Hand-over note after the visit to the toy chain's buyers.

They want a battery walking toy robot for children of four and up, to sit above their static figures. A child sets it on a smooth indoor floor and switches it on. It walks forward on two legs, swings its arms against its legs, lights its eyes and shoulders red and makes sounds. The character is an armoured warrior with a horned helmet.

- Volume: 100,000 a year. It is a cheap product, and cost matters at every step.
- Size: 260 mm tall over the horns. The retail box takes 160 mm of width.
- Mass: about 450 g with cells.
- Supply: 4.5 V from AA cells (IEC R6, up to 14.5 mm across and 50.5 mm long), 2.7 W while walking.
- Walking speed: at least 50 mm/s.
- The buyers already sell toy weapons of 15 g, with pegs made for a socket of 10 × 7 mm, 12 mm deep. Each fist must hold one, and a further one should hang at the hip.
- The child sets each arm by hand. It must hold its pose with a weapon, and forcing it must not break the drive.
- Children will hold the toy back while it walks. It must neither break nor get hot.
- Safety: their test house pulls and pushes with 70 N on anything a child can grip (ISO 8124-1). The cells may be reached only with a tool, and the screw must stay with its cover (IEC 62115).

We are a toy moulding shop. Our moulds take two side slides at most, and assembly is by hand at benches.

**Design reasoning**

**What the brief turns into**

1. **Loads.** At about 500 g the toy weighs 4.9 N. Walking loads are therefore small, and the 70 N from a child's hand sizes the structure. At 100,000 a year and a low price, nearly everything is injection moulded, with bought motor, pins, screws and electrical parts.

**Going forward without falling over**

2. **The feet shuffle.** A walker that lifts its feet must bring its weight over one foot. Each foot is 50 mm wide and centred 28.5 mm out, so its inner edge is 3.5 mm off the centre line. The body would need a second, sideways rocking motion. Instead, each foot has two 14 mm rollers, 1 mm proud of the sole. A pawl on a ratchet lets them roll forward only.

3. **The legs rock about the knee, 79 mm up.** The crankshaft is at 127 mm. With a 9 mm throw and a 48 mm lever, the leg swings 10.8° each way, and the ankle, 57 mm below the knee, travels about 21 mm. A hip pivot at 115 mm would leave a 12 mm lever. The same stride would then need a throw of only 1.4 mm, and the slot's 0.25 mm play would take 9% of the pin's travel.

4. **The soles stay level.** A link 11.5 mm behind knee and ankle completes a parallelogram.

**One motor for four limbs**

5. **One crank pin a side works leg and arm.** The leg's pivot is below the shaft and the shoulder is above it, at 184 mm, so the same pin swings them opposite ways. The arm moves 9° each way. The two cranks are 180° apart.

6. **Torque.** I want a foot to push with the toy's full weight even when the pin is nearest the knee, 39 mm away: 4.9 × 57/39 × 9 = 64 N mm. A 130-size motor gives about 1 mN m at 10,700 rpm. A worm of 123:1 at 30% efficiency would give 37 N mm, which is too little. One crown stage and three spur stages, 24/8 × 30/10 × 36/10 × 38/10 = 123, at about 86% each, give 67 N mm at 87 rpm. The gears are acetal and nylon, module 0.5, and the three between motor and crankshaft turn on 2 mm steel pins. The cranks' 8 mm hubs run in greased holes of the gearbox.

7. **A held robot slips.** Six 45° dogs under a 12 to 14 N spring should slip at about 0.13 N m. That is twice the walking torque and below the stall of 0.15 to 0.18 N m. A resettable fuse in the motor's circuit trips by 1 A, and the sound chip ends each play after a minute.

**Limbs that a child pulls**

8. **Legs hang on struts, not on the shell.** A strut of glass-filled nylon is screwed to two gearbox posts, each 14 mm high and 5.7 mm wide. A 70 N push on the side of the foot, 110 mm below, is 7.7 N m. Less their holes and corners, the posts have about 325 mm³ of section modulus, so they see 24 MPa. The strut's stem is weaker: under its head, 70 N × 104 mm on about 63 mm³ gives 116 MPa, too much for damp glass-filled nylon. Its ribs must be deeper. Two gussets in each thigh meet the strut about 1° past the stride.

9. **Arms slip too.** A 24 N spring presses the shoulder pod on its hub. Two faces at 6.2 mm radius and a friction of 0.25 hold 2 × 24 × 6.2 × 0.25, or about 75 N mm. A 15 g weapon centred at the fist, 75 mm out, needs 11 N mm, and the arm about as much again. There are no stops, so a forced arm slips until it meets the body.

10. **Horns are soft PVC**, so they bend aside. Each ear and horn is one piece with a T-headed peg trapped in the helmet's seam. Its neck is 8.6 × 3 mm: 70/25.8 = 2.7 MPa.

**Cells, light and sound**

11. **Three AA cells lie across the back.** The bay is 56 mm long inside. Upright, it would not fit the 51 mm between the speaker's seat and the shoulder top. Cells in the feet would put leads through moving knees. The door hooks in at the top and keeps its M2.5 screw.

12. **Leads avoid the posed joints.** A 40 × 24 mm board on the gearbox carries six sockets. Leads run over the gearbox, up the neck and through the hollow shoulder hubs. Each pod's lamp sits on the hub, so its wires twist by the 9° swing only. No wire enters the legs.

**Making**

- Body, limb and gearbox shells: ABS halves, 1.6 to 1.8 mm thick, drafted from their seams. Posts nest 1 mm in towers, which locates the halves as they are screwed.
- Ear, foot and sole: moulds with two slides. Gearbox halves: one.
- Lenses and visor: red polystyrene. Tyres: TPE.
- Cranks and rollers: acetal. Shoulder levers and pawls: nylon. Struts and levelling links: glass-filled nylon.
- Leg levers: stamped from 2 mm S235 steel sheet, deburred and zinc-plated.
- Battery contacts: stamped from 0.4 mm spring steel and plated.
- Crankshaft: 3 mm hexagon bar, turned at its ends and grooved for clips.
- Bought: motor, switch, 23 mm speaker, three lamps, plugs, most of the steel pins and 44 tapping screws, 34 of them 2.6 × 8.

**Assembly and service**

1. Build feet, legs, arms and head as groups.
2. Put shafts, gears, the right crank, clutch, motor and switch into the right gearbox half. Close it and fit the left crank.
3. Screw on the legs and the board. This chassis can be run by itself.
4. Hang the arms on the gearbox by the hooks on their levers.
5. Put on the back, head and shoulder studs, and plug in the six leads from the front.
6. Close the chest, then the pelvis. Fit cells and door.

For service, pelvis and chest come off with eight screws, which lays the gearbox and the board bare.

**Check against the brief**

- Height 260 mm: met, 260 from floor to horn tip.
- Width 160 mm: met, 143 over the shoulder lenses.
- Mass 450 g: missed by about 50 g. By volume the toy comes to 434 g without cells, and three alkaline cells add 69. The steel leg levers are 18 g heavier than nylon ones would be. Where 50 g can be saved has to be worked out, first in the feet and soles, which weigh 56 g together. The model doesn't have that saving.
- 4.5 V and 2.7 W: 4.5 × 0.6 A for motor, lamps and sound, to be measured.
- 50 mm/s: to be tested. Two 21 mm strokes a turn give 61 mm/s. A 16-tooth ratchet can lose 2.7 mm a stroke before it locks, which leaves 53.
- Weapons: the fist sockets are met, 10 × 7 mm and 12 deep. The hip is missed: the gaps beside the bracket's tongue are 4.3 and about 5 mm wide, too narrow for a 7 mm peg. It needs a socket like the fists', whose fit is then to be tried.
- Arm pose: met by calculation, with the friction to be tested. A forced arm puts only 75/48 = 1.6 N on the crank pin. The right fist meets the hip bracket about 12° behind its rest pose. The buyers must be asked whether that will do; if not, the bracket must move.
- Held while walking: to be tested. The clutch depends on friction, and the motor's warming is estimated at 25 K.
- 70 N on head, ears, arms, legs, shoulder studs, glued trim and hip bracket, or sideways on a foot: to be tested, the last with stronger struts. Pulled outward, the foot puts an estimated 370 N on a strut screw.
- 70 N down on a toe: to be tested. At the tip of the toe and the worst end of the stride the link carries 70 × 45/10.4 = 303 N. In ABS it should buckle near 320. It is therefore of the struts' glass-filled nylon, which is dearer but at least twice as stiff, so that it holds to about 600 N. The strut's peg takes the same 303 N 2 mm from its root, or 606 N mm. That would be 96 MPa on a 4 mm peg, close to what damp glass-filled nylon bears, and is 49 MPa on the 5 mm peg.
- 70 N fore and aft on a foot: to be tested. At the end of the stride 70 × 57/47 = 85 N can reach the crank pin, 6.1 mm from its root. Pin and lever must flex before the gussets help. This is the first thing to test. A 4 mm pin would see 83 MPa, above acetal's yield of some 65. The 5 mm pins see 83 × (4/5)³ = 42 MPa. The two cheeks of the leg lever's slot share the 85 N 8 mm from their foot, so each takes 85 × 8/2 = 340 N mm. In nylon, 2.8 mm square, that would be 93 MPa, and nylon yields at 80 or less. The levers are therefore 2 mm steel sheet: their cheeks, 2.75 mm wide, see 135 MPa, and the steel yields at 235.
- Largest cells: 50.7 mm between the contacts' lips and 14.6 under the door's ribs leave 0.1 to 0.2 mm, to be tried on the first mouldings.
- Red lights and sound: three red lamps and a speaker are drawn, their effect is untested.
- Cells behind a tool, screw kept: met. The M2.5 screw's thread can't slip through the door's tapped hole.
- Two slides at most: met, with two on ear, foot and sole.
- Cost: not costed. Parts, moulds and bench time have to be, for 100,000 a year.

design.py (build123d, millimetres) builds the pieces and their assembly, and ends with product, the parts list, where each made piece names the folder of its shop programs. Its other words: bodies: what moves as one, the first standing still; joins: how the copies of a body hold; joints: a tree, each at 0 in the pose drawn; stops: copies that meet at the end of a range; loops: pins that close a linkage; couples: gears, screws, belts and cables; followers: pushed along until they touch; rolls: how it runs on the floor; cables: drawn only; order: each copy with the way it comes from, and how far; show: about six seconds of the product at work; along: threaded on before the wire is fixed; yearly: how many are made in a year; spec: the ratings, loads, sizes and flows of such a product; drives: what moves each axis; tools: tool points with their payload. Part 1 of 4:

FILE: design.py
"""Battery walking toy robot. It faces -y; +x is its left side."""

import math
from functools import cache

from build123d import *


# Mouldings and tapping screws
WALL, THIN, DRAFT, FINE = 1.8, 1.6, 1, 0.6  # FINE: the draft of ribs, posts and bores
SCREW_LENGTH, PILOT, SCREW_CLEAR, HEAD_BORE = 8, 2.1, 2.9, 5.6  # TAPPING 2.6
POST, TOWER, NEST, SEAT = 5.5, 8.2, 1, 2.8  # a post nests in its tower; the screw's head bears SEAT behind the joint
RUN, PIVOT, LEAD_IN = 0.25, 0.2, 0.3  # play of a moulded bearing, and of one in the walking linkage; chamfer
KNURL_PRESS = 0.02  # grip on the plain diameter of a knurled pin; its crests stand 0.2 over that

# Walking linkage
LEG_X, KNEE_Z, SHIN = 28.5, 79, 57
CRANK_Z, THROW, CRANK_PIN = 127, 9, 5
ARM_X, SHOULDER_Z = 55, 184
STRIDE_ANGLE = math.degrees(math.atan(THROW / (CRANK_Z - KNEE_Z)))
SWING_ANGLE = math.degrees(math.atan(THROW / (SHOULDER_Z - CRANK_Z)))
ANKLE_Y = SHIN * math.sin(math.radians(STRIDE_ANGLE))
ANKLE_Z = KNEE_Z - SHIN * math.cos(math.radians(STRIDE_ANGLE))
LINK_AT = (11.5, -5)  # the levelling link's pins, from knee and ankle
LINK_W, LINK_T, LINK_EYE, LINK_RIB, KEEPER = 6, 3.4, 8.4, (2.2, 2), (1.6, 10)  # the keeper is a rib across the link's eye
STOP_ANGLE, STOP_Z = STRIDE_ANGLE + 1.2, 28  # where the thigh meets its strut

# Shell rows for front and back halves: height, half width, depth in front, depth behind, fullness (0 a V, 0.4 an ellipse, 1 a box)
HELMET = [(211.5, 18.6, 18.5, 17.5, 0.45), (220, 20.6, 21, 20.5, 0.42), (225, 21.4, 21.6, 21.5, 0.42), (233, 21.6, 21.6, 22, 0.44), (240, 21.3, 20.6, 21.5, 0.44),
          (245, 18.8, 17.8, 18.8, 0.42), (249.5, 13.6, 12.8, 13.6, 0.4), (252.3, 7.2, 6.8, 7.2, 0.4), (253.3, 2.5, 2.4, 2.5, 0.4)]
CHEST = [(150, 31, 24.2, 23, 0.66), (153, 33, 26, 24.5, 0.66), (158, 36.6, 29, 26, 0.66), (164, 40.6, 32.3, 27.5, 0.64), (168, 41.6, 33.7, 28, 0.64), (177, 41.7, 35, 28, 0.64),
         (187, 41.7, 33.4, 27.5, 0.66), (194, 41.2, 29.5, 25.5, 0.68), (199, 39.7, 24, 22, 0.7), (202, 37.3, 19, 18, 0.72), (203.4, 34.5, 15.5, 15.5, 0.74)]
WAIST = [(129.8, 35, 23.2, 23, 0.72), (145.3, 29.4, 22, 21.8, 0.7), (152, 30.4, 23.5, 22.2, 0.66), (158, 31.3, 25.6, 23, 0.66), (169, 32, 28.8, 23.5, 0.66)]
WAIST_ROOM = [(126, 32.3, 19.9, 19.9, 0.72), (132, 32.1, 20.6, 20.5, 0.73), (145.3, 27.5, 20, 19.9, 0.71), (152, 28.4, 21.4, 20.2, 0.66), (158, 29.2, 23.5, 21, 0.66), (171, 30, 27.2, 21.6, 0.66)]
SKIRT = [(127.8, 33.7, 21.4, 21.4, 0.72), (130.5, 33.7, 21.4, 21.4, 0.72)]
PELVIS = [(111, 40.4, 26, 25.8, 0.88), (119, 40.4, 26.4, 26, 0.86), (124.5, 39.8, 26, 25.6, 0.82), (127.8, 38.2, 25.1, 24.8, 0.77), (129.6, 36.2, 23.7, 23.6, 0.73)]

# Head
NECK_R, NECK_SPIGOT, NECK_FLANGE, CHIN_Z = 14.3, 11, 13.5, 209
BROW = [(0, 231.4), (25, 231.4), (25, 240.2), (9.5, 240.6), (4.6, 248), (0, 248)]
BROW_PANELS = [[(7.7, 233.8), (12.2, 234), (11.8, 238.5), (8.8, 238.3)], [(16.3, 233.7), (18.8, 233.7), (18.8, 238.1), (16.7, 238.1)]]
EYE = [(3.4, 224.8), (10, 225.2), (17.6, 227.4), (18.2, 231), (3.4, 231)]
CHEEK = [(6.6, 212.1), (16.5, 212.1), (18.7, 219.9), (9.8, 219.6)]
CHEEK_STRIP = [(17.4, 220.3), (19.9, 220.3), (21.2, 230.4), (19.4, 230.4)]
NOSE = [(0, 221.5), (3.6, 225), (3.6, 231), (0, 235.4)]
GEM, GEM_Z = [(0, -5.5), (2.7, -5.5), (4.6, -0.6), (2.3, 5.6), (0, 5.6)], 241
GEM_FACE, GEM_TILT, GEM_WINDOW = 22.6, 14, 0.72
GEM_SEAT, GEM_FLANGE, GEM_FLANGE_Z = 3, (9.6, 4), 239.8  # the lens's flange, under the frame's face
MOUTH_PITCH, MOUTH_Z, MOUTH_SLOT = 3.7, 216.8, (0.3, 7)
RIDGES, RIDGE_R = [((8.5, 251.8), (8.3, 10.5, 249.1)), ((16, 247.4), (15.2, 9.5, 245.1))], 1.8  # at the seam; the round end
HEAD_SCREWS = [(-11, 240), (11, 240)]
EAR_X, EAR_Y, EAR_Z, EAR_SIZE, EAR_SEAM = 23, 2.5, 226.7, (17, 17.5), 2.6
EAR_PEG, EAR_PEG_LENGTH, EAR_NECK, EAR_NOTCH = (12.4, 3), 6.6, 8.6, (1, 3.6)  # the helmet's seam closes on the peg's neck
HORN = [(7, 3.6, 3.6, 3.4, 0.5), (11, 4.1, 4.1, 4.3, 0.45), (15.5, 4.4, 4.4, 4.8, 0.4), (22, 3.7, 3.7, 4.1, 0.4), (30, 2.4, 2.4, 2.8, 0.45), (32.6, 1.8, 1.8, 2.1, 0.45), (33.3, 1, 1, 1.1, 0.4)]
EYE_Z, VISOR_H, VISOR_BACK = 228, 9.6, 7  # the pane's edges
# All lamps are diffused, with a 120 degree beam. The head's stands far back, and sees both eyes and the forehead lens within 55 degrees of its axis
LED_D, LED_SOCKET, LED_Y, LED_WAY = 5, 8, 7, 3.8

# Torso
ARCH = [(0, 165.3), (7, 164.6), (13, 162.4), (18, 159), (23, 155.8), (28, 153.6), (34, 152.4), (46, 152)]
WAIST_GROOVES = [133.5, 137.5, 141.4, 145.3, 149.3, 153.2, 157.2]
PEC = [(0.7, 175.4), (12, 174.9), (22, 173.2), (32, 170.1), (40, 165.8), (40.9, 184), (38.3, 192.8), (31.5, 197.7), (19.3, 199.7), (0.7, 191)]
PEC_RIB = [(1.3, 176.6), (3.9, 176.5), (3.9, 189), (19.7, 196.5), (30.4, 194.7), (36.2, 190.6), (37.7, 192.4), (31.3, 197.1), (19.4, 199.1), (1.3, 190.6)]
SHOULDER_CAP = [(18.6, 200.2), (31.7, 198.2), (38.9, 193.1), (40.8, 188.6), (40.8, 207), (18.6, 207)]
BADGE_AT, BADGE_D, BADGE_FLASH = (-21, 184.6), 16, [(-2.8, -3.6), (1, -0.6), (2.8, 3.6), (-1, 0.6)]
VENTS_AT, VENT_PITCH, DIMPLE_AT = (25.5, 192), 3, (12.5, 189.6)
TORSO_SCREWS = [(s * x, z) for x, z in ((33.6, 194.6), (33.6, 172.5), (25.3, 147)) for s in (-1, 1)]
STUD_X, STUD_Z, STUD_R, STUD_TAB = 29.5, 208, 3.7, (4, 5.5)  # the tab is long along the barrel, against twisting
BELLY = [(0, 130.3), (11, 130.3), (11, 145.5), (13.2, 161.8), (7, 164.1), (0, 164.8)]
BELLY_BACK, BELLY_PEGS, BELLY_T, BEVEL = [(-23.8, 129), (-22.5, 145.5), (-29, 166)], [(0, 137), (0, 160.5)], 2, 35
COLLAR_AT, COLLAR_TILT = (28.2, 197.3), 42
COLLAR_EMBLEM = [(0, -3.4), (9, 0.6), (9.6, 2.4), (8.4, 4.4), (7.7, 1.8), (3.9, 0.3), (0, 3.4)]
PEG, PEG_HOLE = 3, 3.1
CASE_PEG, TORSO_PEG_Z, TORSO_PEG_DEPTH, PELVIS_PEG_Z, PELVIS_PEG_DEPTH = 6, {1: 143.5, -1: 172}, 4, 120, 2.4  # the shells' pegs in the gearbox, front and back
BUCKLE_W, BUCKLE = 16.4, [(-28, 111.4), (-31, 121), (-27.3, 128.8)]
PELVIS_SCREWS, CROTCH_W, FLOOR_Z = [(-33.6, 123.2), (33.6, 123.2)], 32, 112.8

# Battery bay for three AA cells (IEC R6), speaker, board and plugs
CELL_D, CELL_LENGTH, CELL_PITCH, BAY_Z = 14.3, 50.3, 14.6, 175.7
BAY_FLOOR, BAY_RIM, BAY_HALF, BAY_HIGH = 17.2, 33.3, 27.7, 44
CELL_Y = BAY_FLOOR + CELL_D / 2 + 0.1
PACK_W, PACK_Z, DOOR_SCREW_Z, DOOR_TAB_X, DOOR_TAB_W = 60.4, (151.4, 202.8), 148.2, 14, 7
STRIP, CONTACT_W, CONTACT_H, CONTACT_CORNER = 0.4, 13.6, 15.9, 0.8
TONGUE_W, TONGUE_ROOT, TONGUE_LENGTH, TONGUE_FREE, TONGUE_WINDOW = 5, 13.8, 8.3, 5.5, (6.6, 4.2, 14.2)  # the window's width, foot and head
TAG_W, TAG_LENGTHS, TAG_SLOT, BARB, TAG_HOLE, TAG_HOLE_Y = 3, (2.6, 5), 3.4, 0.15, 1.2, -3.6  # a bridge's tag and an end's; each barb bites BARB into its slot
GUARD_X, GUARD_GAP = 24.1, 6.8  # ribs that let only a cell's cap reach a plus contact
DOOR_SCREW, DOOR_PITCH, DOOR_THREAD, DOOR_WAIST, DOOR_INSERT = (2.5, 10), 0.45, 4, 1.8, (3.5, 4)  # a captive M2.5 in a heat-set insert
DOOR_COLLAR, DOOR_WEB = (5.8, 5), 2.2
DOOR_SEAT = BAY_RIM - DOOR_COLLAR[1]
SPEAKER_Z, SPEAKER_Y, SPEAKER_D, SPEAKER_TAGS = 139.6, 18.3, 23, 7.5
BOARD_GAP, BOARD_Z, BOARD_SIZE, BOARD_T, BOARD_HOLES, BOARD_CORNER = 3, 175, (40, 24), 1.2, 20, 1.5
BOARD_SCREW, BOARD_PILOT, BOARD_HOLE, BOARD_POST = (2.2, 6.5), 1.75, 2.4, 5
VOLTS = 4.5
# Side-entry sockets along the board's top edge. A series: pitch, width beyond the outer pins, depth, height, and how far its plug stands out
JST_PH, PICOBLADE = (2, 3.9, 7.6, 4.8, 2), (1.25, 3, 5.5, 3.5, 1.3)
SOCKETS = {"cells": (-0.2, JST_PH, 2), "drive": (8.75, JST_PH, 4), "speaker": (-11.6, PICOBLADE, 2), "head lamp": (-6.3, PICOBLADE, 2), "left lamp": (16.9, PICOBLADE, 2), "right lamp": (-16.9, PICOBLADE, 2)}  # place, series, poles

# Shoulder pod and arm, about the shoulder axis
POD_R, POD_HALF, POD_FLATS = 21, 13, (12, 8)
LENS_ANGLES, LENS_SIZE, LENS_R = range(-10, 191, 40), (10, 7), 17.3
SIDE_LENS_D, LIGHT_WAY = 13, (7.2, 2.5)  # the notch behind each small lens
POD_SCREW_R, POD_SCREW_ANGLES = 12.5, (165, 15)  # between the lenses' rays
ARM_PEGS, ARM_PEG = [(-6.3, -13.5), (6.3, -13.5)], 4
HUB_D, JOURNAL_D, JOURNAL_LENGTH, CORE_HOLE, CORE_HOLE_R = 14, 11, 8, 2.2, 3.3
KEY_W, KEY_H, KEY_ROOT = 2.7, 2, 2.4  # the friction ring's keys in the journal's end
POD_LED_D, POD_LED_R, POD_LED_SEAT = 3, 4.5, 1.7  # the pod's lamp stands on that ring; its frosted dome, which also glows sideways, is in the plane of the lenses
ARM_LEVER_X, ARM_LEVER_T, HUB_ROOT, LEVER_T, RING_T = 18.4, 2, 21.1, 2, 2.2
HOOK_W, HOOK_DROP, HOOK_LIP = 5, 7.2, (1.3, 1.9)  # it hangs the arm on the gearbox until the torso is closed
ELBOW, ELBOW_BEND, ELBOW_D, ELBOW_HALF = (-6, -38), 30, 12, 12.3
ARM_SCREWS = [(0, 0), (25, 5)]
SOCKET_AT, SOCKET, SOCKET_DEPTH = 48.5, (10, 7), 12
# Limb rows for side halves: along the limb, its two edges from the axis, half width, fullness at each edge
UPPER_ARM = [(-46, 4, 9, 6.5, 0.5), (-42, 9.5, 11.5, 8.8, 0.55), (-36, 12, 12, 9.3, 0.55), (-20, 12, 12, 9.3, 0.55), (-9.5, 12, 12, 9.3, 0.55)]
GAUNTLET = [(-13, -5, 11.5, 5, 0.45), (-9, 0, 14, 9.6, 0.5), (0, 5.5, 15.2, 11.4, 0.55), (9, 11, 15.3, 12, 0.55), (16, 14.5, 15, 12.2, 0.55), (25, 13.9, 14, 12.2, 0.52),
            (30, 12.9, 13.1, 11.8, 0.5), (35, 10.8, 11.6, 10.6, 0.5), (39, 8.5, 9.5, 8.5, 0.5)]
GAUNTLET_TAB, GAUNTLET_TAB_HALF, GAUNTLET_GROOVES = [(1, -4), (4, -16.6), (11, -17), (19, -12), (19, -4)], 4.3, (24.5, 28.8)
FIN_GROOVE, THUMB_GROOVE = 21, -0.5
GAUNTLET_FIN = [(7, -1, 5, 11, 0.3), (13, 2, 8, 14.6, 0.3), (21, 3, 9, 16, 0.3), (28, 2, 8, 14.8, 0.3), (31.5, 0, 6, 10, 0.3)]
FIST = [(-13, 57.5, -39.5, 7.5, 0.2, 0.5), (-12, 60, -36.4, 11, 0.14, 0.5), (-9, 62.4, -34, 13.2, 0.1, 0.55), (-4, 62.8, -33, 13.8, 0.1, 0.55), (6, 62.8, -33.4, 13.6, 0.14, 0.55),
        (13, 62.3, -35.4, 13, 0.2, 0.5), (16.6, 61.5, -38, 11.8, 0.22, 0.5), (18, 59.5, -41.5, 8.5, 0.25, 0.5)]
FINGER_GAPS, FINGER_DEPTH = (-4, 3.6, 11), 1.7
THUMB = [(-11, 50, -42, 10.5, 0.5), (-9, 53.5, -39, 14, 0.5), (-4, 55, -38.5, 15.6, 0.5), (-0.5, 54.5, -39.5, 14.8, 0.5), (1.5, 55.5, -41, 15.6, 0.5), (6, 55.5, -42, 15.4, 0.5), (9, 53, -44, 11.5, 0.5)]

# Leg, about the knee axis
# Rows: height, behind, ahead, half width of the outer and the inner half, fullness behind and ahead
THIGH = [(-38, 17, 22.2, 15.6, 15.2, 0.7, 0.84), (-33, 18, 21.5, 15.2, 14.8, 0.7, 0.84), (-22, 19.5, 18.2, 13.4, 12.8, 0.7, 0.8), (-8, 19.8, 17.6, 11.2, 10.8, 0.7, 0.78), (2, 19.2, 17.6, 10.8, 10, 0.7, 0.78),
         (12, 18.6, 17.6, 12.4, 11.2, 0.7, 0.76), (22, 18.2, 17.3, 12.8, 12, 0.7, 0.74), (28, 17.8, 16.2, 10.6, 11.6, 0.72, 0.72), (33, 17.5, 13.9, 8.6, 10.4, 0.72, 0.72), (38, 17, 11.4, 7.6, 9.6, 0.72, 0.72)]
CALF = [(-68, 20, 20, 21.6, 20.4, 0.5, 0.5), (-57, 22, 19, 23.2, 21, 0.5, 0.45), (-45, 24.5, 17, 24, 20.4, 0.5, 0.38), (-33, 26.2, 15.2, 23.8, 19, 0.5, 0.3), (-21, 25.8, 13.8, 21.8, 16.6, 0.5, 0.26),
        (-11, 22.8, 11, 17.4, 13.8, 0.5, 0.25), (-5, 17.6, 7, 12.4, 11.4, 0.5, 0.3), (-2, 13, 4, 7, 7, 0.5, 0.3)]
THIGH_TOP, CUFF_Z, CUFF_GROOVES, ANKLE_TAB_R = 35, -33.5, (-26.4, -30), 9
KNEE_BOSS_D, KNEE_BOSS_HALF, ANKLE_BOSS_D, ANKLE_BOSS_HALF = 15, (15.4, 13.8), 11, (24, 21.8)
LEG_SCREWS, KNEE_JOURNAL = [(0, 0), (-5, -18), (19.6, -25)], 6
LEG_LEVER_U, STRUT_U, STRUT_T, LINK_U = -6, -2.9, 3.5, 0.9  # from the leg's seam
KNEE_PAD, KNEE_PLATE, KNEE_PLATE_W, KNEE_PEGS = 18.3, [(-21.6, -19.5), (-24, -2), (-21.6, 21)], (14.6, 17.8, 16), (-12, 14)
KNEE_GROOVE = (0.9, 0.45)
KITE = [(0, -15.3), (5.9, 6.2), (0, 14.2)]
STRUT_POST_Y, STRUT_POST, STRUT_SCREW_Z, STRUT_SCREW = 18.2, (5.7, 14), (116.8, 124), (2.6, 12)
STRUT_PAD, STRUT_SINK, STRUT_DOWEL, STRUT_PEG = 2, 2.2, 2.4, 5
STRUT_SCREWS = [(s * STRUT_POST_Y, z) for s in (-1, 1) for z in STRUT_SCREW_Z]
STRUT_DOWELS = [(s * STRUT_POST_Y, sum(STRUT_SCREW_Z) / 2) for s in (-1, 1)]
STRUT_STEM, STRUT_RIB, STRUT_DEEP, STRUT_HEAD = (-3.4, 7.4), 3, 8, (33.2, 48)  # the head's foot and top
STRUT_BEVEL = (1.2, 1.8)  # deep and wide: the ribs' outer edges clear the thigh's round corners at the ends of the stride
BRACKET_U, BRACKET_Y, BRACKET_Z, BRACKET_BAR, BRACKET_T = (6, 19, 27.5), -6.5, (8.2, 28.6), 2.8, 4  # from the right leg's seam: root, tongue and outside

# Foot, under the ankle axis
TOE, HEEL, FOOT_W, FOOT_CORNER, FOOT_H, FOOT_ROUND = 45, 41, 50, 20, 19.5, 11
SOLE_Z, SOLE_TOP, NOTCH_Y, NOTCH_Z = 1, 4.5, (-11.5, 13), 12
INSTEP_R, INSTEP_W, ANKLE_W, ANKLE_PIN = 29, 19.6, 29, 3
ROLLER_Y, ROLLER_D, TYRE_BORE, TYRE_W, AXLE, AXLE_HOLE, CHEEK_HALF = (-28, 22), 14, 10, 10, 2, 2.05, 8
RATCHET_TEETH, RATCHET_R, RATCHET_W, RATCHET_CATCH = 16, (4.2, 5.2), 3.4, 67.5  # the pawl meets a tooth that far up from behind the roller
PAWL_AT, PAWL_LIFT, SPLINES, SPLINE_D = (9.8, 5.6), 18, 5, 1.2
ANKLE_PIN_LENGTH, FOOT_PIN_LENGTH, KNURL_LENGTH = 40, 20, 2
FOOT_SCREWS, FOOT_JOINT = [(15.5, -22), (-15.5, 22)], 5.4

# Gearbox, module 0.5, 123 to 1, greased
MODULE, SHIFT, BACKLASH, ADDENDUM, DEDENDUM = 0.5, 0.25, 0.06, 1.15, 1.4  # long teeth stay in mesh as the gears float apart on their shafts
SHAFT, GEAR_BORE, HEX_AF, HEX_PRESS = 2, 2.15, 3, 0.04
MOTOR_TEETH, CROWN_TEETH, PINION_TEETH, SECOND_TEETH, THIRD_TEETH, OUTPUT_TEETH = 8, 24, 10, 30, 36, 38
MESH_ANGLES = (114.5, 58.5, 153)  # from the crankshaft up to the third, second and crown shafts
CASE_HALF, CASE_BLOCK, CASE_BOTTOM, CASE_WING, WING_TOP, CASE_ROOF = 14, 9.5, 107, 22, 127.1, 181
CRANK_HUB, CRANK_HUB_X, CRANK_X, CRANK_T = 8, 10, 14.3, 3.1
CLIP_GROOVE, GROOVE_W, CLIP_D, CLIP_T = 2.3, 0.7, 6, 0.6  # E-clips DIN 6799 2.3
CLIP_X, THRUST_X = 15.75, -5.8  # where a crank and the dog ring bear on their clips
SHAFT_HALF, SHAFT_END_D = 17.3, 2.8
WHEEL_W, CROWN_X, SECOND_X, THIRD_X, OUTPUT_X, CLUTCH_X, SPRING_X = 2.2, -4.2, -6.7, -9.3, -6.2, -3.8, 1
DOGS, DOG_R, DOG_H, DOG_FLANK, SLEEVE_D, SLEEVE_END = 6, 5, 0.9, 45, 5.8, 3.5
SWITCH_Y, WIRE_SLOT_Y = -14.5, -18.4


def polar(r, angle, at=(0, 0)):
    return (at[0] + r * math.cos(math.radians(angle)), at[1] + r * math.sin(math.radians(angle)))


def centres(teeth):
    return MODULE * (PINION_TEETH + teeth) / 2


OUTPUT_AT = (0, CRANK_Z)
THIRD_AT = polar(centres(OUTPUT_TEETH), MESH_ANGLES[0], OUTPUT_AT)
SECOND_AT = polar(centres(THIRD_TEETH), MESH_ANGLES[1], THIRD_AT)
CROWN_AT = polar(centres(SECOND_TEETH), MESH_ANGLES[2], SECOND_AT)
MOTOR_Y, MOTOR_Z = CROWN_AT[0], CROWN_AT[1] + 13.5
CASE_FRONT, CASE_REAR, CASE_TOP = MOTOR_Y - 9.3, 13.5, MOTOR_Z + 26.9
CASE = [(-CASE_WING, FLOOR_Z + 0.1), (CASE_WING, FLOOR_Z + 0.1), (CASE_WING, WING_TOP), (CASE_REAR, WING_TOP), (CASE_REAR, CASE_ROOF), (MOTOR_Y + 9.3, CASE_ROOF), (MOTOR_Y + 9.3, CASE_TOP),
        (CASE_FRONT, CASE_TOP), (CASE_FRONT, WING_TOP), (-CASE_WING, WING_TOP)]
CASE_SCREWS, CASE_LUGS = [(11.6, 118.2), (7.4, 157), (-12.4, 121.8)], [(MOTOR_Y + 12.5, 187)]
BOARD_BACK, BOARD_POSTS = BOARD_GAP - CASE_FRONT, [(s * BOARD_HOLES / 2, BOARD_Z) for s in (1, -1)]
POD_SCREWS = [polar(POD_SCREW_R, angle) for angle in POD_SCREW_ANGLES]
HUB_END, STRUT_SEAT = ARM_X - POD_HALF, LEG_X + STRUT_U - STRUT_PAD

# Planes whose normal is the way a half leaves its mould
FACE = {1: Plane.XZ, -1: Plane((0, 0, 0), (-1, 0, 0), (0, 1, 0))}  # 1: the front half, -1: the back half
SIDE = Plane.YZ
UPRIGHT = Plane((0, 0, 0), (0, 0, 1), (1, 0, 0))
FOREARM = Plane((0, *ELBOW), (0, *polar(-1, ELBOW_BEND)), (1, 0, 0))  # along the forearm, and down
FINGERS = Plane(FOREARM.origin, FOREARM.y_dir, (1, 0, 0))  # down the fingers, and back


def both(half):
    """A symmetric outline from its right half, which starts and ends on the centre line."""
    return half + [(-x, y) for x, y in half[-2:0:-1]]


def pair(*outlines):
    """Outlines and their mirror images."""
    return [[(s * x, y) for x, y in points] for points in outlines for s in (1, -1)]


def outline(plane, *polygons, radius=0):
    with BuildSketch(plane) as sketch:
        for points in polygons:
            Polygon(*points, align=None)
        if radius:
            fillet(sketch.vertices(), radius)
    return sketch.sketch


def oblong(plane, places, width, height, radius=0):
    with BuildSketch(plane) as sketch:
        with Locations(*places):
            RectangleRounded(width, height, radius) if radius else Rectangle(width, height)
    return sketch.sketch


def pins(plane, places, d, start, end, draft=DRAFT):
    """Round posts or holes square to a plane: d across at start, and wider toward end by the draft."""
    far = d / 2 + abs(end - start) * math.tan(math.radians(draft))
    seats = [Plane(plane.from_local_coords((*at, start)), plane.x_dir, plane.z_dir * math.copysign(1, end - start)) for at in places]
    return [Solid.make_cone(d / 2, far, abs(end - start), seat) if draft else Solid.make_cylinder(d / 2, abs(end - start), seat) for seat in seats]


def pilots(plane, places, mouth, end):
    """Holes for tapping screws."""
    return pins(plane, places, PILOT, mouth, end, -FINE)


def bore(places, d, parting):
    """A bearing hole along x, narrowest where its two core pins meet."""
    return pins(SIDE, places, d, parting, parting + 15, FINE) + pins(SIDE, places, d, parting, parting - 15, FINE)


def lead_in(plane, places, d, mouth, way):
    """The chamfer at the mouth of a hole that runs that way along the plane's normal."""
    return pins(plane, places, d - 0.1, mouth + way * (LEAD_IN + 0.05), mouth, 45)


def between_rims(side, low, high):
    """What lies between a shell's open rims, which close in from the seam for draft."""
    with BuildPart() as wedge:
        extrude(oblong(FACE[side].offset(-2), [(0, (low + high) / 2)], 120, high - low), amount=45, taper=FINE)
    return wedge.part


def clipped(solids, *bodies):
    """What lies of the solids inside the bodies."""
    with BuildPart() as clip:
        add(solids)
        add(bodies[0].fuse(*bodies[1:]) if bodies[1:] else bodies[0], mode=Mode.INTERSECT)
    return clip.part


def relief(sketch, body, taper=0):
    """A raised panel: the part of a swollen body that lies over a sketch."""
    with BuildPart() as panel:
        extrude(sketch, amount=45, taper=taper)
        add(body, mode=Mode.INTERSECT)
    return panel.part


def recess(sketch, *bodies, taper=0):
    """A cutter for grooves and sunk panels: all that lies over a sketch and outside the shrunk bodies."""
    with BuildPart() as cutter:
        extrude(sketch, amount=45, taper=taper)
        for body in bodies:
            add(body, mode=Mode.SUBTRACT)
    return cutter.part


def drawn_in(points, by):
    """A polygon with each side moved inward."""
    turn = math.copysign(1, sum(a[0] * b[1] - a[1] * b[0] for a, b in zip(points, points[1:] + points[:1])))
    normals = [Vector(a[1] - b[1], b[0] - a[0]).normalized() * turn for a, b in zip(points, points[1:] + points[:1])]
    return [tuple(Vector(*at) + (a + b) * (by / (1 + a.dot(b))))[:2] for at, a, b in zip(points, normals[-1:] + normals, normals)]


def slot(at, size):
    return [(at[0] + sx * size[0] / 2, at[1] + sz * size[1] / 2) for sx, sz in ((-1, -1), (1, -1), (1, 1), (-1, 1))]


def ring(at, d):
    return [polar(d / 2, angle, at) for angle in range(0, 360, 30)]


def bevelled(body, points, low, high, run, smooth=False):
    """A prism from the seam to the front, through an outline on a body. Between two heights over the body its wall slopes in by run (out, if negative)."""
    def over(x, z, height):
        hit, normal = min(body.find_intersection_points(Axis((x, -45, z), (0, 1, 0))), key=lambda found: found[0].Y)
        return x, hit.Y - height / max(-normal.Y, 0.4), z

    def loop(corners, place):
        if smooth:
            return Wire([Edge.make_spline([Vector(place(*at)) for at in corners], periodic=True, parameters=list(range(len(corners) + 1)))])
        return Wire([Edge.make_spline([Vector(place(a[0] + (b[0] - a[0]) * k / 4, a[1] + (b[1] - a[1]) * k / 4)) for k in range(5)], parameters=list(range(5))) for a, b in zip(corners, corners[1:] + corners[:1])])

    top = drawn_in(points, run)
    return Solid.make_loft([loop(points, lambda x, z: (x, -0.5, z)), loop(points, lambda x, z: over(x, z, low - 0.25)), loop(top, lambda x, z: over(x, z, high + 0.25)), loop(top, lambda x, z: (x, -45, z))], ruled=True)


def raised(shell, outlines, low, high, run, **options):
    """Panels with bevelled edges that stand on the front of a shell."""
    return [clipped(bevelled(shell(1), points, low, high, run, **options), shell(1, -high)) for points in outlines]


def sunk(shell, outlines, low, high, run, **options):
    """Cutters for panels and grooves with bevelled edges in the front of a shell."""
    return [bevelled(shell(1), points, low, high, -run, **options) - shell(1, -low) for points in outlines]


def section(row, tilt, lean):
    """Half an outline across X, standing just below z = 0. It leans in from the seam for draft, and an end section tilts for the same reason."""
    x, behind, ahead, high, full_behind, full_ahead = row
    middle, half, foot = (ahead - behind) / 2, (ahead + behind) / 2, -0.1
    lean = min(lean * high, half / 3)
    quarters = [[(way * half, foot), (way * (half - lean * (0.05 + 0.7 * full) - half * max(0.25 - full, 0)), high * max(0.05 + 0.7 * full, 0.225)), (way * (half - lean) * (0.3 + 0.7 * full), high)] for way, full in ((1, full_ahead), (-1, full_behind))]
    poles = [Vector(x + tilt * z, middle + y, z) for y, z in quarters[0] + [(0, high)] + quarters[1][::-1]]
    return Wire([Edge.make_bspline(poles, [0, 0, 0, 0, 1, 2, 3, 4, 4, 4, 4], 3), Edge.make_line(poles[-1], poles[0])])


def even(rows, count):
    """Rows at even steps, on curves that pass through the given ones and never overshoot them."""
    steps = [math.hypot(b[0] - a[0], max(abs(v - u) for u, v in zip(a[1:4], b[1:4]))) for a, b in zip(rows, rows[1:])]
    rates = [[(v - u) / h for u, v in zip(a, b)] for a, b, h in zip(rows, rows[1:], steps)]
    slopes = [rates[0], *([2 * p * q / (p + q) if p * q > 0 else 0 for p, q in zip(a, b)] for a, b in zip(rates, rates[1:])), rates[-1]]
    out = []
    for i in range(count):
        s, k = i * sum(steps) / (count - 1), 0
        while k < len(steps) - 1 and s > steps[k]:
            s, k = s - steps[k], k + 1
        t, h = s / steps[k], steps[k]
        out.append([(1 + 2 * t) * (1 - t) ** 2 * a + t * (1 - t) ** 2 * h * p + t * t * (3 - 2 * t) * b + t * t * (t - 1) * h * q for a, b, p, q in zip(rows[k], rows[k + 1], slopes[k], slopes[k + 1])])
    return out


def row_at(rows, x):
    """The row at x, straight between its neighbours."""
    x = min(max(x, rows[0][0]), rows[-1][0])
    a, b = next((a, b) for a, b in zip(rows, rows[1:]) if x <= b[0])
    return [u + (v - u) * (x - a[0]) / (b[0] - a[0]) for u, v in zip(a, b)]


def inset(rows, wall, shut):
    """The rows of a surface that lies a wall further in (further out, if negative). It runs past an end that isn't shut."""
    first, last = (rows[k][0] + way * (wall if shut[k] else -abs(wall) / 2 - 0.2) for k, way in ((0, 1), (-1, -1)))
    ball = [polar(wall, angle) for angle in range(0, 181, 10)]
    out = []
    for row in rows:
        x = first + (row[0] - rows[0][0]) * (last - first) / (rows[-1][0] - rows[0][0])
        near = [(row_at(rows, x + dx), dy) for dx, dy in ball if wall > 0 or not (shut[0] and x + dx < rows[0][0] - 1e-6 or shut[1] and x + dx > rows[-1][0] + 1e-6)]
        out.append([x, *((min if wall > 0 else max)(r[i] - dy for r, dy in near) for i in (1, 2, 3)), *row_at(rows, x)[4:]])
    return out


def hull(rows, plane, wall=0, shut=(True, True), count=16, ruled=False):
    """Half of a smooth body, lofted along the plane's x through rows (x, behind, ahead, high, fullness behind, fullness ahead) and standing on the plane."""
    rows = [(*row, row[4])[:6] for row in rows]
    if wall:
        rows = inset(even(rows, 60), wall, shut)
    if not ruled:
        rows = even(rows, count)
    draft, wires = math.tan(math.radians(1.5 * DRAFT)), []
    for k, row in enumerate(rows):
        a, b = rows[max(k - 1, 0)], rows[min(k + 1, len(rows) - 1)]
        steep = 1 if ruled else min(math.hypot(1, max(abs(b[1] - a[1]), abs(b[2] - a[2])) / (b[0] - a[0])), 2)
        place = (row[0] - rows[0][0]) / (rows[-1][0] - rows[0][0])
        wires.append(plane * section(row, draft * (shut[0] * (1 - place) - shut[1] * place), draft * steep))
    return Solid.make_loft(wires, ruled).split(plane, Keep.TOP)


def shell_half(rows, side, wall=0, **options):
    """The front (side 1) or back (side -1) half of a head or body shell."""
    return hull([(z, half, half, front if side > 0 else back, full) for z, half, front, back, full in rows], Plane((0, 0, 0), (0, 0, 1), (0, -side, 0)), wall, **options)


def screw_posts(plane, places, reach, *bodies, start=-NEST):
    """Posts for tapping screws, from the shell's wall to just past the joint."""
    return clipped(pins(plane, places, POST, start, reach, FINE), *bodies)


def screw_towers(plane, places, reach, *bodies):
    """The towers that the posts nest in."""
    return clipped(pins(plane, places, TOWER, 0, reach, 0.7), *bodies)


def screw_wells(plane, places):
    """The well that a screw's head goes down."""
    return pins(plane, places, HEAD_BORE, SEAT, 45, FINE)


def screw_ways(plane, places):
    """Nest, clearance hole and well of a tower."""
    return pins(plane, places, POST + 0.15, NEST, -1, 3) + pins(plane, places, SCREW_CLEAR, NEST, SEAT, 0) + screw_wells(plane, places)


# ---- Head


@cache
def helmet(side, wall=0):
    return shell_half(HELMET, side, wall)


def neck_body(side, wall=0):
    """Neck, spigot and flange; with a wall, the bore through them."""
    top = CHEST[-1][0]
    low, ridge = top - WALL - 2.2, NECK_SPIGOT - WALL / 2
    solid = [(ridge - 2, low + 0.4), (ridge, low), (NECK_FLANGE, low + 0.4), (NECK_FLANGE, top - WALL - 0.55), (NECK_SPIGOT, top - WALL - 0.25), (NECK_SPIGOT, top + 0.1), (NECK_R, top + 0.45),
             (NECK_R, CHIN_Z - 0.8), (NECK_R + 0.5, CHIN_Z - 0.5), (NECK_R + 0.5, 212.4)]
    inside = [(NECK_SPIGOT - wall, top - 9), (NECK_SPIGOT - wall, top + wall), (NECK_R - wall, top + wall + 0.5), (NECK_R - wall, 215)]
    profile = inside if wall else solid
    with BuildPart() as neck:
        revolve(outline(FACE[side], [(0, profile[0][1]), *profile, (0, profile[-1][1])]), Axis.Z)
        split(bisect_by=FACE[side])
    return neck.part


def ear_slots(side):
    """Half slots for the ears' pegs, each with a key that enters the peg's notch."""
    face, (near, far), high = FACE[side].offset(-1), EAR_NOTCH, EAR_PEG[1] + 0.2
    with BuildPart() as slots:
        for start, end, width in ((-2, near + 0.15, EAR_PEG[0]), (near, far, EAR_NECK), (far - 0.15, EAR_PEG_LENGTH + 0.3, EAR_PEG[0])):
            extrude(oblong(face, [(s * (EAR_X - (start + end) / 2), EAR_Z) for s in (1, -1)], end - start, high), amount=width / 2 - side * EAR_Y + 1.05, taper=FINE)
    return slots.part


def gem_face():
    return Plane((0, -GEM_FACE, GEM_Z), (1, 0, 0), (0, *polar(-1, -GEM_TILT)))


def gem_slab(front, back):
    """A layer under the tilted face of the forehead lens's frame."""
    with BuildPart() as slab:
        extrude(oblong(gem_face().offset(-back), [(0, 0)], 60, 60), amount=back - front)
    return slab.part


def gem(size=1, start=0):
    return outline(FACE[1].offset(start), [(x * size, GEM_Z + z * (1 + size) / 2 * size ** 0.3) for x, z in both(GEM)])


def gem_outline(size, depth):
    """The same outline, on a layer under the frame's face."""
    layer = gem_face().offset(-depth)
    corners = [layer.intersect(Axis((x * size, 0, GEM_Z + z * (1 + size) / 2 * size ** 0.3), (0, 1, 0))) for x, z in both(GEM)]
    return outline(layer, [tuple(layer.to_local_coords(corner))[:2] for corner in corners])


def gem_pocket():
    """The seat inside the helmet for the forehead lens's flange."""
    with BuildPart() as pocket:
        extrude(oblong(FACE[1].offset(14), [(0, GEM_FLANGE_Z)], GEM_FLANGE[0] + 0.4, GEM_FLANGE[1] + 0.4, 0.8), amount=10, taper=FINE)
        add(gem_slab(GEM_SEAT - 0.05, 20), mode=Mode.INTERSECT)
    return pocket.part


def helmet_half(side):
    """What both halves share: dome, brow band, ridges, ear seats and neck."""
    face = FACE[side]
    band = both(BROW) if side > 0 else both([(0, BROW[0][1]), *BROW[1:3], (0, BROW[2][1])])
    with BuildPart() as half:
        add(helmet(side))
        add(relief(outline(face, band), helmet(side, -1.3), DRAFT))
        for (x0, z0), (x1, y1, z1) in RIDGES:
            for way in (1, -1):
                root, tip = Vector(way * x0, 0, z0), Vector(way * x1, -side * y1, z1)
                ridge = Plane(tip, z_dir=tip - root)
                with BuildSketch(Plane(tip, ridge.x_dir, -ridge.y_dir)):
                    with BuildLine():
                        RadiusArc((0, RIDGE_R), (RIDGE_R, 0), RIDGE_R)
                        Polyline((RIDGE_R, 0), (RIDGE_R, -14), (0, -14), (0, RIDGE_R))
                    make_face()
                revolve(axis=Axis(tip, ridge.z_dir))
        split(bisect_by=face)
        extrude(oblong(face, [(0, EAR_Z - 1.4)], 2 * EAR_X - 0.04, 13.6), amount=EAR_SIZE[0] / 2 - side * EAR_Y - 1, taper=FINE)
        add(neck_body(side))
        extrude(oblong(face, [(0, CHEST[-1][0] - WALL / 2)], 2 * NECK_SPIGOT + 3, WALL + 1), amount=1.5)  # keys against turning
    return half.part


def make_head_front():
    face = FACE[1]
    with BuildPart() as head:
        add(helmet_half(1))
        add(shell_half([(CHIN_Z, 12.2, 18.2, 0, 0.62), (213, 13.6, 18.4, 0, 0.6)], 1, ruled=True))  # chin
        add(raised(helmet, pair(CHEEK), 0, 1.5, 1.2))
        add(relief(outline(face.offset(3), *pair(CHEEK_STRIP), radius=0.7), helmet(1, -0.9), FINE))
        add(sunk(helmet, pair(*BROW_PANELS), 0.5, 1.3, 0.8), mode=Mode.SUBTRACT)
        add(sunk(helmet, [slot((k * MOUTH_PITCH, MOUTH_Z), MOUTH_SLOT) for k in (-1, 0, 1)], -0.6, 0, 0.8), mode=Mode.SUBTRACT)
        loft([outline(face.offset(20.6), both(NOSE)), outline(face.offset(24.4), [(x / 10, EYE_Z + (z - EYE_Z) * 0.85) for x, z in both(NOSE)])], ruled=True)
        add(relief(gem(1.04, 15), gem_slab(0.6, 7), DRAFT))
        loft([gem_outline(0.98, 0.7), gem_outline(0.88, -0.1)], ruled=True)
        add(helmet(1, WALL), mode=Mode.SUBTRACT)
        add(neck_body(1, WALL), mode=Mode.SUBTRACT)
        extrude(outline(face.offset(7), *pair(EYE), radius=0.8), amount=23, taper=-FINE, mode=Mode.SUBTRACT)
        extrude(gem(GEM_WINDOW - 0.015, 15), amount=15, taper=-FINE, mode=Mode.SUBTRACT)
        add(gem_pocket(), mode=Mode.SUBTRACT)
        add(ear_slots(1), mode=Mode.SUBTRACT)
        add(screw_posts(face, HEAD_SCREWS, 25, helmet(1, WALL / 2), *pins(face, HEAD_SCREWS, 9, -NEST, 0, 0)))
        add(pilots(face, HEAD_SCREWS, -NEST, 14), mode=Mode.SUBTRACT)
    return head.part


def lamp_holder():
    """A tube that seats the lamp's flange, slotted below for its wires."""
    face, at = FACE[-1], [(0, EYE_Z)]
    with BuildPart() as holder:
        add(pins(face, at, LED_SOCKET, LED_Y - 1, 25, FINE))
        add(pins(face, at, LED_D + 0.95, LED_Y, LED_Y - 1) + pins(face, at, LED_D, LED_Y, 25, -FINE), mode=Mode.SUBTRACT)
        extrude(oblong(face.offset(LED_Y - 1), [(0, EYE_Z - LED_SOCKET / 2)], LED_WAY, LED_SOCKET), amount=20, taper=FINE, mode=Mode.SUBTRACT)
    return holder.part


def make_head_back():
    face = FACE[-1]
    with BuildPart() as head:
        add(helmet_half(-1))
        add(helmet(-1, WALL), mode=Mode.SUBTRACT)
        add(neck_body(-1, WALL), mode=Mode.SUBTRACT)
        add(ear_slots(-1), mode=Mode.SUBTRACT)
        add(clipped(lamp_holder(), helmet(-1, WALL / 2)))
        add(screw_towers(face, HEAD_SCREWS, 25, helmet(-1, WALL / 2)))
        add(screw_ways(face, HEAD_SCREWS), mode=Mode.SUBTRACT)
    return head.part


def visor_band():
    with BuildPart() as band:
        extrude(oblong(FACE[1].offset(VISOR_BACK), [(0, EYE_Z)], 44, VISOR_H), amount=20, taper=FINE)
    return band.part


def make_visor():
    """A red pane behind the eye windows."""
    with BuildPart() as visor:
        add(clipped(visor_band(), helmet(1, WALL + 0.05)))
        add(helmet(1, WALL + 1.35), mode=Mode.SUBTRACT)
    return visor.part


def make_forehead_lens():
    """It goes in from behind, up to its flange."""
    with BuildPart() as lens:
        add(relief(gem(GEM_WINDOW - 0.015), gem_slab(0.7, GEM_SEAT + 1)))
        add(relief(oblong(FACE[1], [(0, GEM_FLANGE_Z)], *GEM_FLANGE, 0.8), gem_slab(GEM_SEAT, GEM_SEAT + 1)))
    return lens.part


def ear_notch(way, reach=5):
    """One of the two notches that leave a head on the ear's peg."""
    near, far = EAR_NOTCH
    with BuildPart() as notch:
        extrude(oblong(Plane.XY, [(-(near + far) / 2, way * (EAR_NECK + reach) / 2)], far - near, reach), amount=EAR_PEG[1], both=True)
    return notch.part


def make_ear():
    """Ear and horn, from the face that lies on the helmet; the same piece serves both sides."""
    seam = SIDE.offset(EAR_SEAM)
    block = oblong(seam, [(0, 0)], *EAR_SIZE, 3.2)
    with BuildPart() as ear:
        extrude(block, amount=-EAR_SEAM, taper=2 * DRAFT)
        loft([block, oblong(SIDE.offset(6.6), [(0, 0)], 11.5, 15.4, 2.6)], ruled=True)
        add(pins(SIDE, [(0, 0)], 10, 6, 8, -20))
        for way in (1, -1):
            with BuildSketch(Plane.XY.offset(-0.45)):
                Polygon((EAR_SEAM - 0.2, way * 6.5), (EAR_SEAM - 0.2, way * 8.3), (EAR_SEAM + 0.7, way * 8.25), (6, way * 6.9), (6, way * 5.5), align=None)
            rib = extrude(amount=0.9, mode=Mode.PRIVATE)
            with Locations(*[(0, 0, 1.9 * k) for k in range(-3, 4)]):
                add(rib)
        add(hull(HORN, UPRIGHT.offset(EAR_SEAM), count=10))
        add(hull([(*row[:3], row[3] / 3.5, 0.2) for row in HORN], Plane((EAR_SEAM, 0, 0), (0, 0, 1), (-1, 0, 0)), count=10))
        loft([oblong(SIDE, [(0, 0)], 13.8, 14, 1.6), oblong(SIDE.offset(4.8), [(0, 0)], 11.2, 12.4, 1.2)], ruled=True, mode=Mode.SUBTRACT)
        # a web across the hollow, and the peg
        loft([oblong(SIDE, [(0, 0)], 14.4, EAR_PEG[1] + 0.1), oblong(SIDE.offset(5), [(0, 0)], 11.7, EAR_PEG[1] + 0.22)], ruled=True)
        extrude(oblong(SIDE, [(0, 0)], *EAR_PEG), amount=-EAR_PEG_LENGTH, taper=FINE)
        add([ear_notch(1), ear_notch(-1)], mode=Mode.SUBTRACT)
    return ear.part


# ---- Torso and pelvis


@cache
def chest(side, wall=0):
    return shell_half(CHEST, side, wall, shut=(False, True))


@cache
def waist_room(side, grown=0):
    return shell_half(WAIST_ROOM, side, -grown, shut=(False, False), count=12)


def above_arch(side, rise=0, until=None):
    """All that lies above the chest's lower edge, which is arched in front; with until, a band along that edge."""
    points = [(x, z if side > 0 else ARCH[-1][1]) for x, z in ARCH]
    points = [(-x, z) for x, z in points[:0:-1]] + points
    sketches = []
    for depth in (-1, 44):
        slope = (depth - 28) * math.tan(math.radians(1.5 * DRAFT))
        with BuildSketch(FACE[side].offset(depth)) as sketch:
            with BuildLine():
                edge = Spline(*[(x, z + rise + slope) for x, z in points])
                top = Spline(*[(x, z + until - slope) for x, z in points]) if until else Line((points[0][0], 215), (points[-1][0], 215))
                Line(edge @ 0, top @ 0)
                Line(edge @ 1, top @ 1)
            make_face()
        sketches.append(sketch.sketch)
    with BuildPart() as zone:
        loft(sketches, ruled=True)
    return zone.part


@cache
def chest_room(side, wall):
    return clipped(chest(side, wall), above_arch(side, wall))


def hub_d(x):
    """The shoulder hub narrows outward by its draft."""
    return HUB_D - 2 * (x - HUB_ROOT) * math.tan(math.radians(FINE))


def seam_openings(side):
    """Half holes in the torso's seam: shoulder hubs, neck with its keys, and the studs' tabs."""
    top = Plane.XY.offset(CHEST[-1][0] - 4)
    with BuildPart() as openings:
        # The inner rib's bearing and the wall's, each to the hub's size there, with a lead-in. The wider bore runs on past the screw tower above the hub
        for x, end, reach in ((HUB_ROOT, TORSO_SCREWS[1][0] + TOWER / 2, HUB_ROOT + 4), (HUB_END - 2, HUB_END + 8, HUB_END + 8)):
            r = (hub_d(x) + PIVOT) / 2
            add(pins(SIDE, [(0, SHOULDER_Z)], 2 * r, -end, end, 0))
            extrude(outline(SIDE, [(y, SHOULDER_Z + z) for y, z in both([(0, -r - 0.5), (1.4, 0.4 - r), (1.4, r - 0.4), (0, r + 0.5)])]), amount=reach, both=True)
        add(pins(top, [(0, 0)], 2 * NECK_SPIGOT + 0.3, 0, 9, 0))
        extrude(oblong(top, [(0, 0)], 2 * NECK_SPIGOT + 3.3, 3.2), amount=9)
        extrude(oblong(top, [(-STUD_X, 0), (STUD_X, 0)], STUD_TAB[0] + 0.2, STUD_TAB[1] + 0.1), amount=9)
    return openings.part


def torso_half(side):
    """The outside that both halves share: chest, shoulder caps, ribbed waist, and the skirt that enters the pelvis."""
    rows = [WAIST[0], WAIST[-1]]
    for z in WAIST_GROOVES:
        for step, depth in ((-0.5, 0), (0, 0.6), (0.9, 0)):
            row = row_at(WAIST, z + step)
            rows.append((row[0], *(size - depth for size in row[1:4]), row[4]))
    with BuildPart() as half:
        add(clipped(chest(side), above_arch(side)))
        add(clipped(chest(side, -0.7), above_arch(side, -0.3, 2.8)))
        add(relief(outline(FACE[side], *pair(SHOULDER_CAP)), chest(side, -0.8), DRAFT))
        for levels in (sorted(rows), SKIRT):
            add(clipped(shell_half(levels, side, shut=(False, False), ruled=True), between_rims(side, levels[0][0], SHOULDER_Z)))
    return half.part


def shoulder_ribs(side, depth):
    """Inner bearings of the shoulder hubs. In front they are tied to the screw posts, to take a pull on the arm."""
    x, (post_x, high), (_, low), thick = HUB_ROOT + RUN + 0.6, TORSO_SCREWS[1], TORSO_SCREWS[3], 1.2 + depth / 55
    root = FACE[side].offset(depth)
    with BuildPart() as ribs:
        if side > 0:
            extrude(oblong(root, [(s * x, (low + high) / 2) for s in (1, -1)], thick, high - low + thick + 1), amount=-depth, taper=FINE)
            extrude(oblong(root, [(s * (x + post_x) / 2, z) for s in (1, -1) for z in (low, high)], post_x - x, thick), amount=0.3 - depth, taper=FINE)
        else:
            extrude(oblong(root, [(s * x, SHOULDER_Z) for s in (1, -1)], thick, 21), amount=-depth, taper=FINE)
    return ribs.part


def case_peg(side, z, wall, depth, reach):
    """A hollow post whose shoulder bears on a wall of the gearbox and whose tip goes through it."""
    face, at, shoulder = FACE[side], [(0, z)], wall + 0.05
    with BuildPart() as peg:
        add(pins(face, at, CASE_PEG, shoulder, shoulder - depth, -DRAFT))
        chamfer(peg.faces().sort_by(Axis(face.origin, face.z_dir))[0].edges(), LEAD_IN)
        add(pins(face, at, CASE_PEG + 1, shoulder, reach, FINE))
        add(pins(face, at, CASE_PEG - 2.4, shoulder - depth, reach, -FINE), mode=Mode.SUBTRACT)
    return peg.part


def belly_layer(back, front):
    """A layer of the belly plate's two facets, measured from its seat."""
    with BuildPart() as layer:
        extrude(outline(SIDE, [(y - back, z) for y, z in BELLY_BACK] + [(y - front, z) for y, z in BELLY_BACK[::-1]]), amount=30, both=True)
    return layer.part


def collar_seat():
    return Plane((0, -COLLAR_AT[0], COLLAR_AT[1]), (1, 0, 0), (0, *polar(-1, -COLLAR_TILT)))


def collar_layer(back, front):
    """A layer over the sloping seat of the collar emblem."""
    with BuildPart() as layer:
        extrude(oblong(collar_seat().offset(back), [(0, 0)], 60, 60), amount=front - back)
    return layer.part


def collar_outline(points=COLLAR_EMBLEM):
    return outline(FACE[1], [(x, COLLAR_AT[1] + z) for x, z in both(points)])


def make_torso_front():
    face = FACE[1]
    with BuildPart() as torso:
        add(torso_half(1))
        add(raised(chest, pair(PEC), 0, 1.2, 1.1))
        add(raised(chest, pair(PEC_RIB), 1, 1.9, 0.9))
        add(sunk(chest, [ring(BADGE_AT, BADGE_D - 0.8), ring(DIMPLE_AT, 2.4)], 0.55, 1.2, 0.9, smooth=True), mode=Mode.SUBTRACT)
        add(raised(chest, [ring(BADGE_AT, BADGE_D - 2)], 0.55, 1.3, 1, smooth=True))
        add(sunk(chest, [[(BADGE_AT[0] + x, BADGE_AT[1] + z) for x, z in BADGE_FLASH]], 0.7, 1.3, 0.7), mode=Mode.SUBTRACT)
        add(sunk(chest, [slot((VENTS_AT[0] + k * VENT_PITCH, VENTS_AT[1]), (0.5, 3)) for k in (-1, 0, 1)], 0.5, 1.2, 0.8), mode=Mode.SUBTRACT)
        add(relief(outline(face.offset(18), both(BELLY)), belly_layer(-4, 0), FINE))
        add(relief(collar_outline([(0, -3.2), (3.6, 0), (0, 3.2)]), collar_layer(-5, 0), DRAFT))
        add(chest_room(1, WALL), mode=Mode.SUBTRACT)
        add(waist_room(1), mode=Mode.SUBTRACT)
        inside = chest_room(1, WALL / 2), waist_room(1, WALL / 2)
        add(clipped([shoulder_ribs(1, 35), case_peg(1, TORSO_PEG_Z[1], -CASE_FRONT, TORSO_PEG_DEPTH, 30)], *inside))
        add(screw_posts(face, TORSO_SCREWS, 35, *inside, start=0))
        add(pins(face, TORSO_SCREWS, POST, 0, -NEST, -3))
        add(seam_openings(1), mode=Mode.SUBTRACT)
        for at, depth in zip(TORSO_SCREWS, (15, 15, 18, 18, 9, 9)):
            add(pilots(face, [at], -NEST, depth), mode=Mode.SUBTRACT)
        add(pins(face, BELLY_PEGS, PEG_HOLE - 0.1, 18, 35, FINE) + pins(face, [(0, COLLAR_AT[1])], PEG_HOLE - 1.1, 20, 35, FINE), mode=Mode.SUBTRACT)
    return torso.part

def bay_pocket(grown=0):
    """The battery bay, from its floor outward."""
    with BuildPart() as pocket:
        extrude(oblong(FACE[-1].offset(BAY_RIM + 4), [(0, BAY_Z)], 2 * (BAY_HALF + grown) + 0.4, BAY_HIGH + 2 * grown + 0.4, 0.6 + grown), amount=BAY_FLOOR - grown - BAY_RIM - 4, taper=FINE)
    return pocket.part


def tab_channel():
    """The room above the bay that the door's tabs hook into."""
    with BuildPart() as channel:
        extrude(oblong(FACE[-1].offset(12), [(0, PACK_Z[1] - 2.6)], 2 * BAY_HALF - 2, 2.1), amount=BAY_RIM - THIN - 12.2, taper=FINE)
        extrude(oblong(FACE[-1].offset(BAY_RIM - THIN - 0.4), [(s * DOOR_TAB_X, PACK_Z[1] - 2.6) for s in (1, -1)], DOOR_TAB_W + 0.4, 1.6), amount=THIN + 0.4)
    return channel.part


def make_torso_back():
    face = FACE[-1]
    bay_top = BAY_Z + BAY_HIGH / 2
    with BuildPart() as torso:
        add(torso_half(-1))
        extrude(oblong(face, [(0, sum(PACK_Z) / 2)], PACK_W + 0.4, PACK_Z[1] - PACK_Z[0] + 0.4, 2.5), amount=BAY_RIM + THIN, taper=FINE)
        extrude(oblong(face.offset(BAY_RIM), [(0, bay_top + 1.7 - 40)], 80, 80), amount=5, mode=Mode.SUBTRACT)
        add(pins(face, [(0, DOOR_SCREW_Z)], POST + 1.5, DOOR_SEAT, 20))
        add(chest_room(-1, WALL), mode=Mode.SUBTRACT)
        add(waist_room(-1), mode=Mode.SUBTRACT)
        inside = chest_room(-1, WALL / 2), waist_room(-1, WALL / 2)
        add(clipped(bay_pocket(THIN), *inside))
        add(clipped(clipped(pins(face, [(0, SPEAKER_Z)], SPEAKER_D + 3, SPEAKER_Y - 2, 25), inside[1]), between_rims(-1, SKIRT[0][0], SHOULDER_Z)))
        add(screw_towers(face, TORSO_SCREWS, 30, *inside))
        add(shoulder_ribs(-1, BAY_FLOOR - 1))
        add(case_peg(-1, TORSO_PEG_Z[-1], CASE_REAR, TORSO_PEG_DEPTH, BAY_FLOOR - 1))
        add(bay_pocket(), mode=Mode.SUBTRACT)
        add(tab_channel(), mode=Mode.SUBTRACT)
        extrude(oblong(face.offset(BAY_RIM - THIN - 0.2), [(s * DOOR_TAB_X, bay_top + 0.7) for s in (1, -1)], DOOR_TAB_W + 0.4, 2.2), amount=THIN + 0.2, mode=Mode.SUBTRACT)
        # lips that keep the contacts, guards at the plus ends, dividers, ribs between the cells, and slots for the contacts' tags
        floor, plus_ends = face.offset(BAY_FLOOR), [(-1 if k else 1, BAY_Z + k * CELL_PITCH) for k in (1, 0, -1)]
        extrude(oblong(floor, [(s * (BAY_HALF - 1.7), BAY_Z) for s in (1, -1)], 1.25, BAY_HIGH + 1), amount=4.9, taper=FINE)
        extrude(oblong(floor, [(s * (GUARD_X + 1.1), z + way * (GUARD_GAP / 2 + 0.7)) for s, z in plus_ends for way in (1, -1)], 2.2, 1.4), amount=7, taper=FINE)
        extrude(oblong(floor, [(s * (BAY_HALF - 0.5), BAY_Z - s * CELL_PITCH / 2) for s in (1, -1)], 2, 0.95), amount=3)
        extrude(oblong(floor, [(0, BAY_Z + s * CELL_PITCH / 2) for s in (1, -1)], 40, 1.2), amount=3.5, taper=DRAFT)
        extrude(oblong(floor, [(s * (BAY_HALF - 0.5), BAY_Z + s * k * CELL_PITCH) for s in (1, -1) for k in (-1, 0.5)], 1.1, TAG_SLOT), amount=-THIN - 0.1, mode=Mode.SUBTRACT)
        # speaker seat, open at the skirt, and sound slots
        extrude(oblong(face.offset(SPEAKER_Y), [(0, SKIRT[0][0])], 11, 4), amount=-3, taper=-FINE, mode=Mode.SUBTRACT)
        add(pins(face, [(0, SPEAKER_Z)], SPEAKER_D + 0.2, SPEAKER_Y, SPEAKER_Y - 2.5, 2) + pins(face, [(0, SPEAKER_Z)], SPEAKER_D - 3, SPEAKER_Y, SPEAKER_Y + 1.5, -3), mode=Mode.SUBTRACT)
        extrude(oblong(face.offset(SPEAKER_Y), [(3.2 * k, SPEAKER_Z - 1.5) for k in range(-2, 3)], 1.4, 9, 0.6), amount=8, mode=Mode.SUBTRACT)
        add(seam_openings(-1), mode=Mode.SUBTRACT)
        add(screw_ways(face, TORSO_SCREWS), mode=Mode.SUBTRACT)
        add(pins(face, [(0, DOOR_SCREW_Z)], DOOR_INSERT[0], DOOR_SEAT, DOOR_SEAT - DOOR_INSERT[1] - 1.5, -FINE), mode=Mode.SUBTRACT)
    return torso.part


def make_battery_door():
    """The screw's waist turns freely in the door's tapped hole. Undone, its thread lies in the collar, clear of the insert, and the door keeps it."""
    face, bay_top, at = FACE[-1].offset(BAY_RIM), BAY_Z + BAY_HIGH / 2, [(0, DOOR_SCREW_Z)]
    with BuildPart() as door:
        with BuildSketch(face):
            with Locations((0, (PACK_Z[0] + bay_top + 1.5) / 2)):
                RectangleRounded(PACK_W - 0.4, bay_top + 1.5 - PACK_Z[0], 2.3)
            with Locations((0, DOOR_SCREW_Z + 2)):
                SlotCenterToCenter(4, POST + 3, rotation=90)
        extrude(amount=THIN, taper=2 * DRAFT)
        extrude(oblong(face, [(s * DOOR_TAB_X, bay_top + 1) for s in (1, -1)], DOOR_TAB_W, 4.4, 0.5), amount=-THIN + 0.1, taper=3)
        extrude(oblong(face, [(s * 7, BAY_Z) for s in (1, -1)], 1.1, BAY_HIGH - 7), amount=-1.5, taper=3)
        add(pins(face, at, DOOR_COLLAR[0], 0, -DOOR_COLLAR[1], -DRAFT))
        add(pins(face, at, SCREW_CLEAR, THIN - DOOR_WEB, -DOOR_COLLAR[1], FINE) + pins(face, at, DOOR_SCREW[0], THIN - DOOR_WEB, THIN, 0), mode=Mode.SUBTRACT)
    return door.part


TONGUE_RISE = BAY_HALF + 0.04 - CELL_LENGTH / 2
TONGUE_BEND_R = 4 * STRIP
TONGUE_ANGLE = math.degrees(math.asin((TONGUE_RISE - STRIP - 0.05) / TONGUE_LENGTH))


def tongue_places(cells):
    return [(k - (cells - 1) / 2) * CELL_PITCH for k in range(cells)]


def tag_edge(tag):
    """One edge of a contact's tag, from the plate to its end, with the barb that holds it in the bay's floor."""
    return [(TAG_W / 2, 0), (TAG_W / 2, -0.5), (TAG_SLOT / 2 + BARB, -0.5), (TAG_W / 2, -1.6), (TAG_W / 2, -TAG_LENGTHS[tag])]
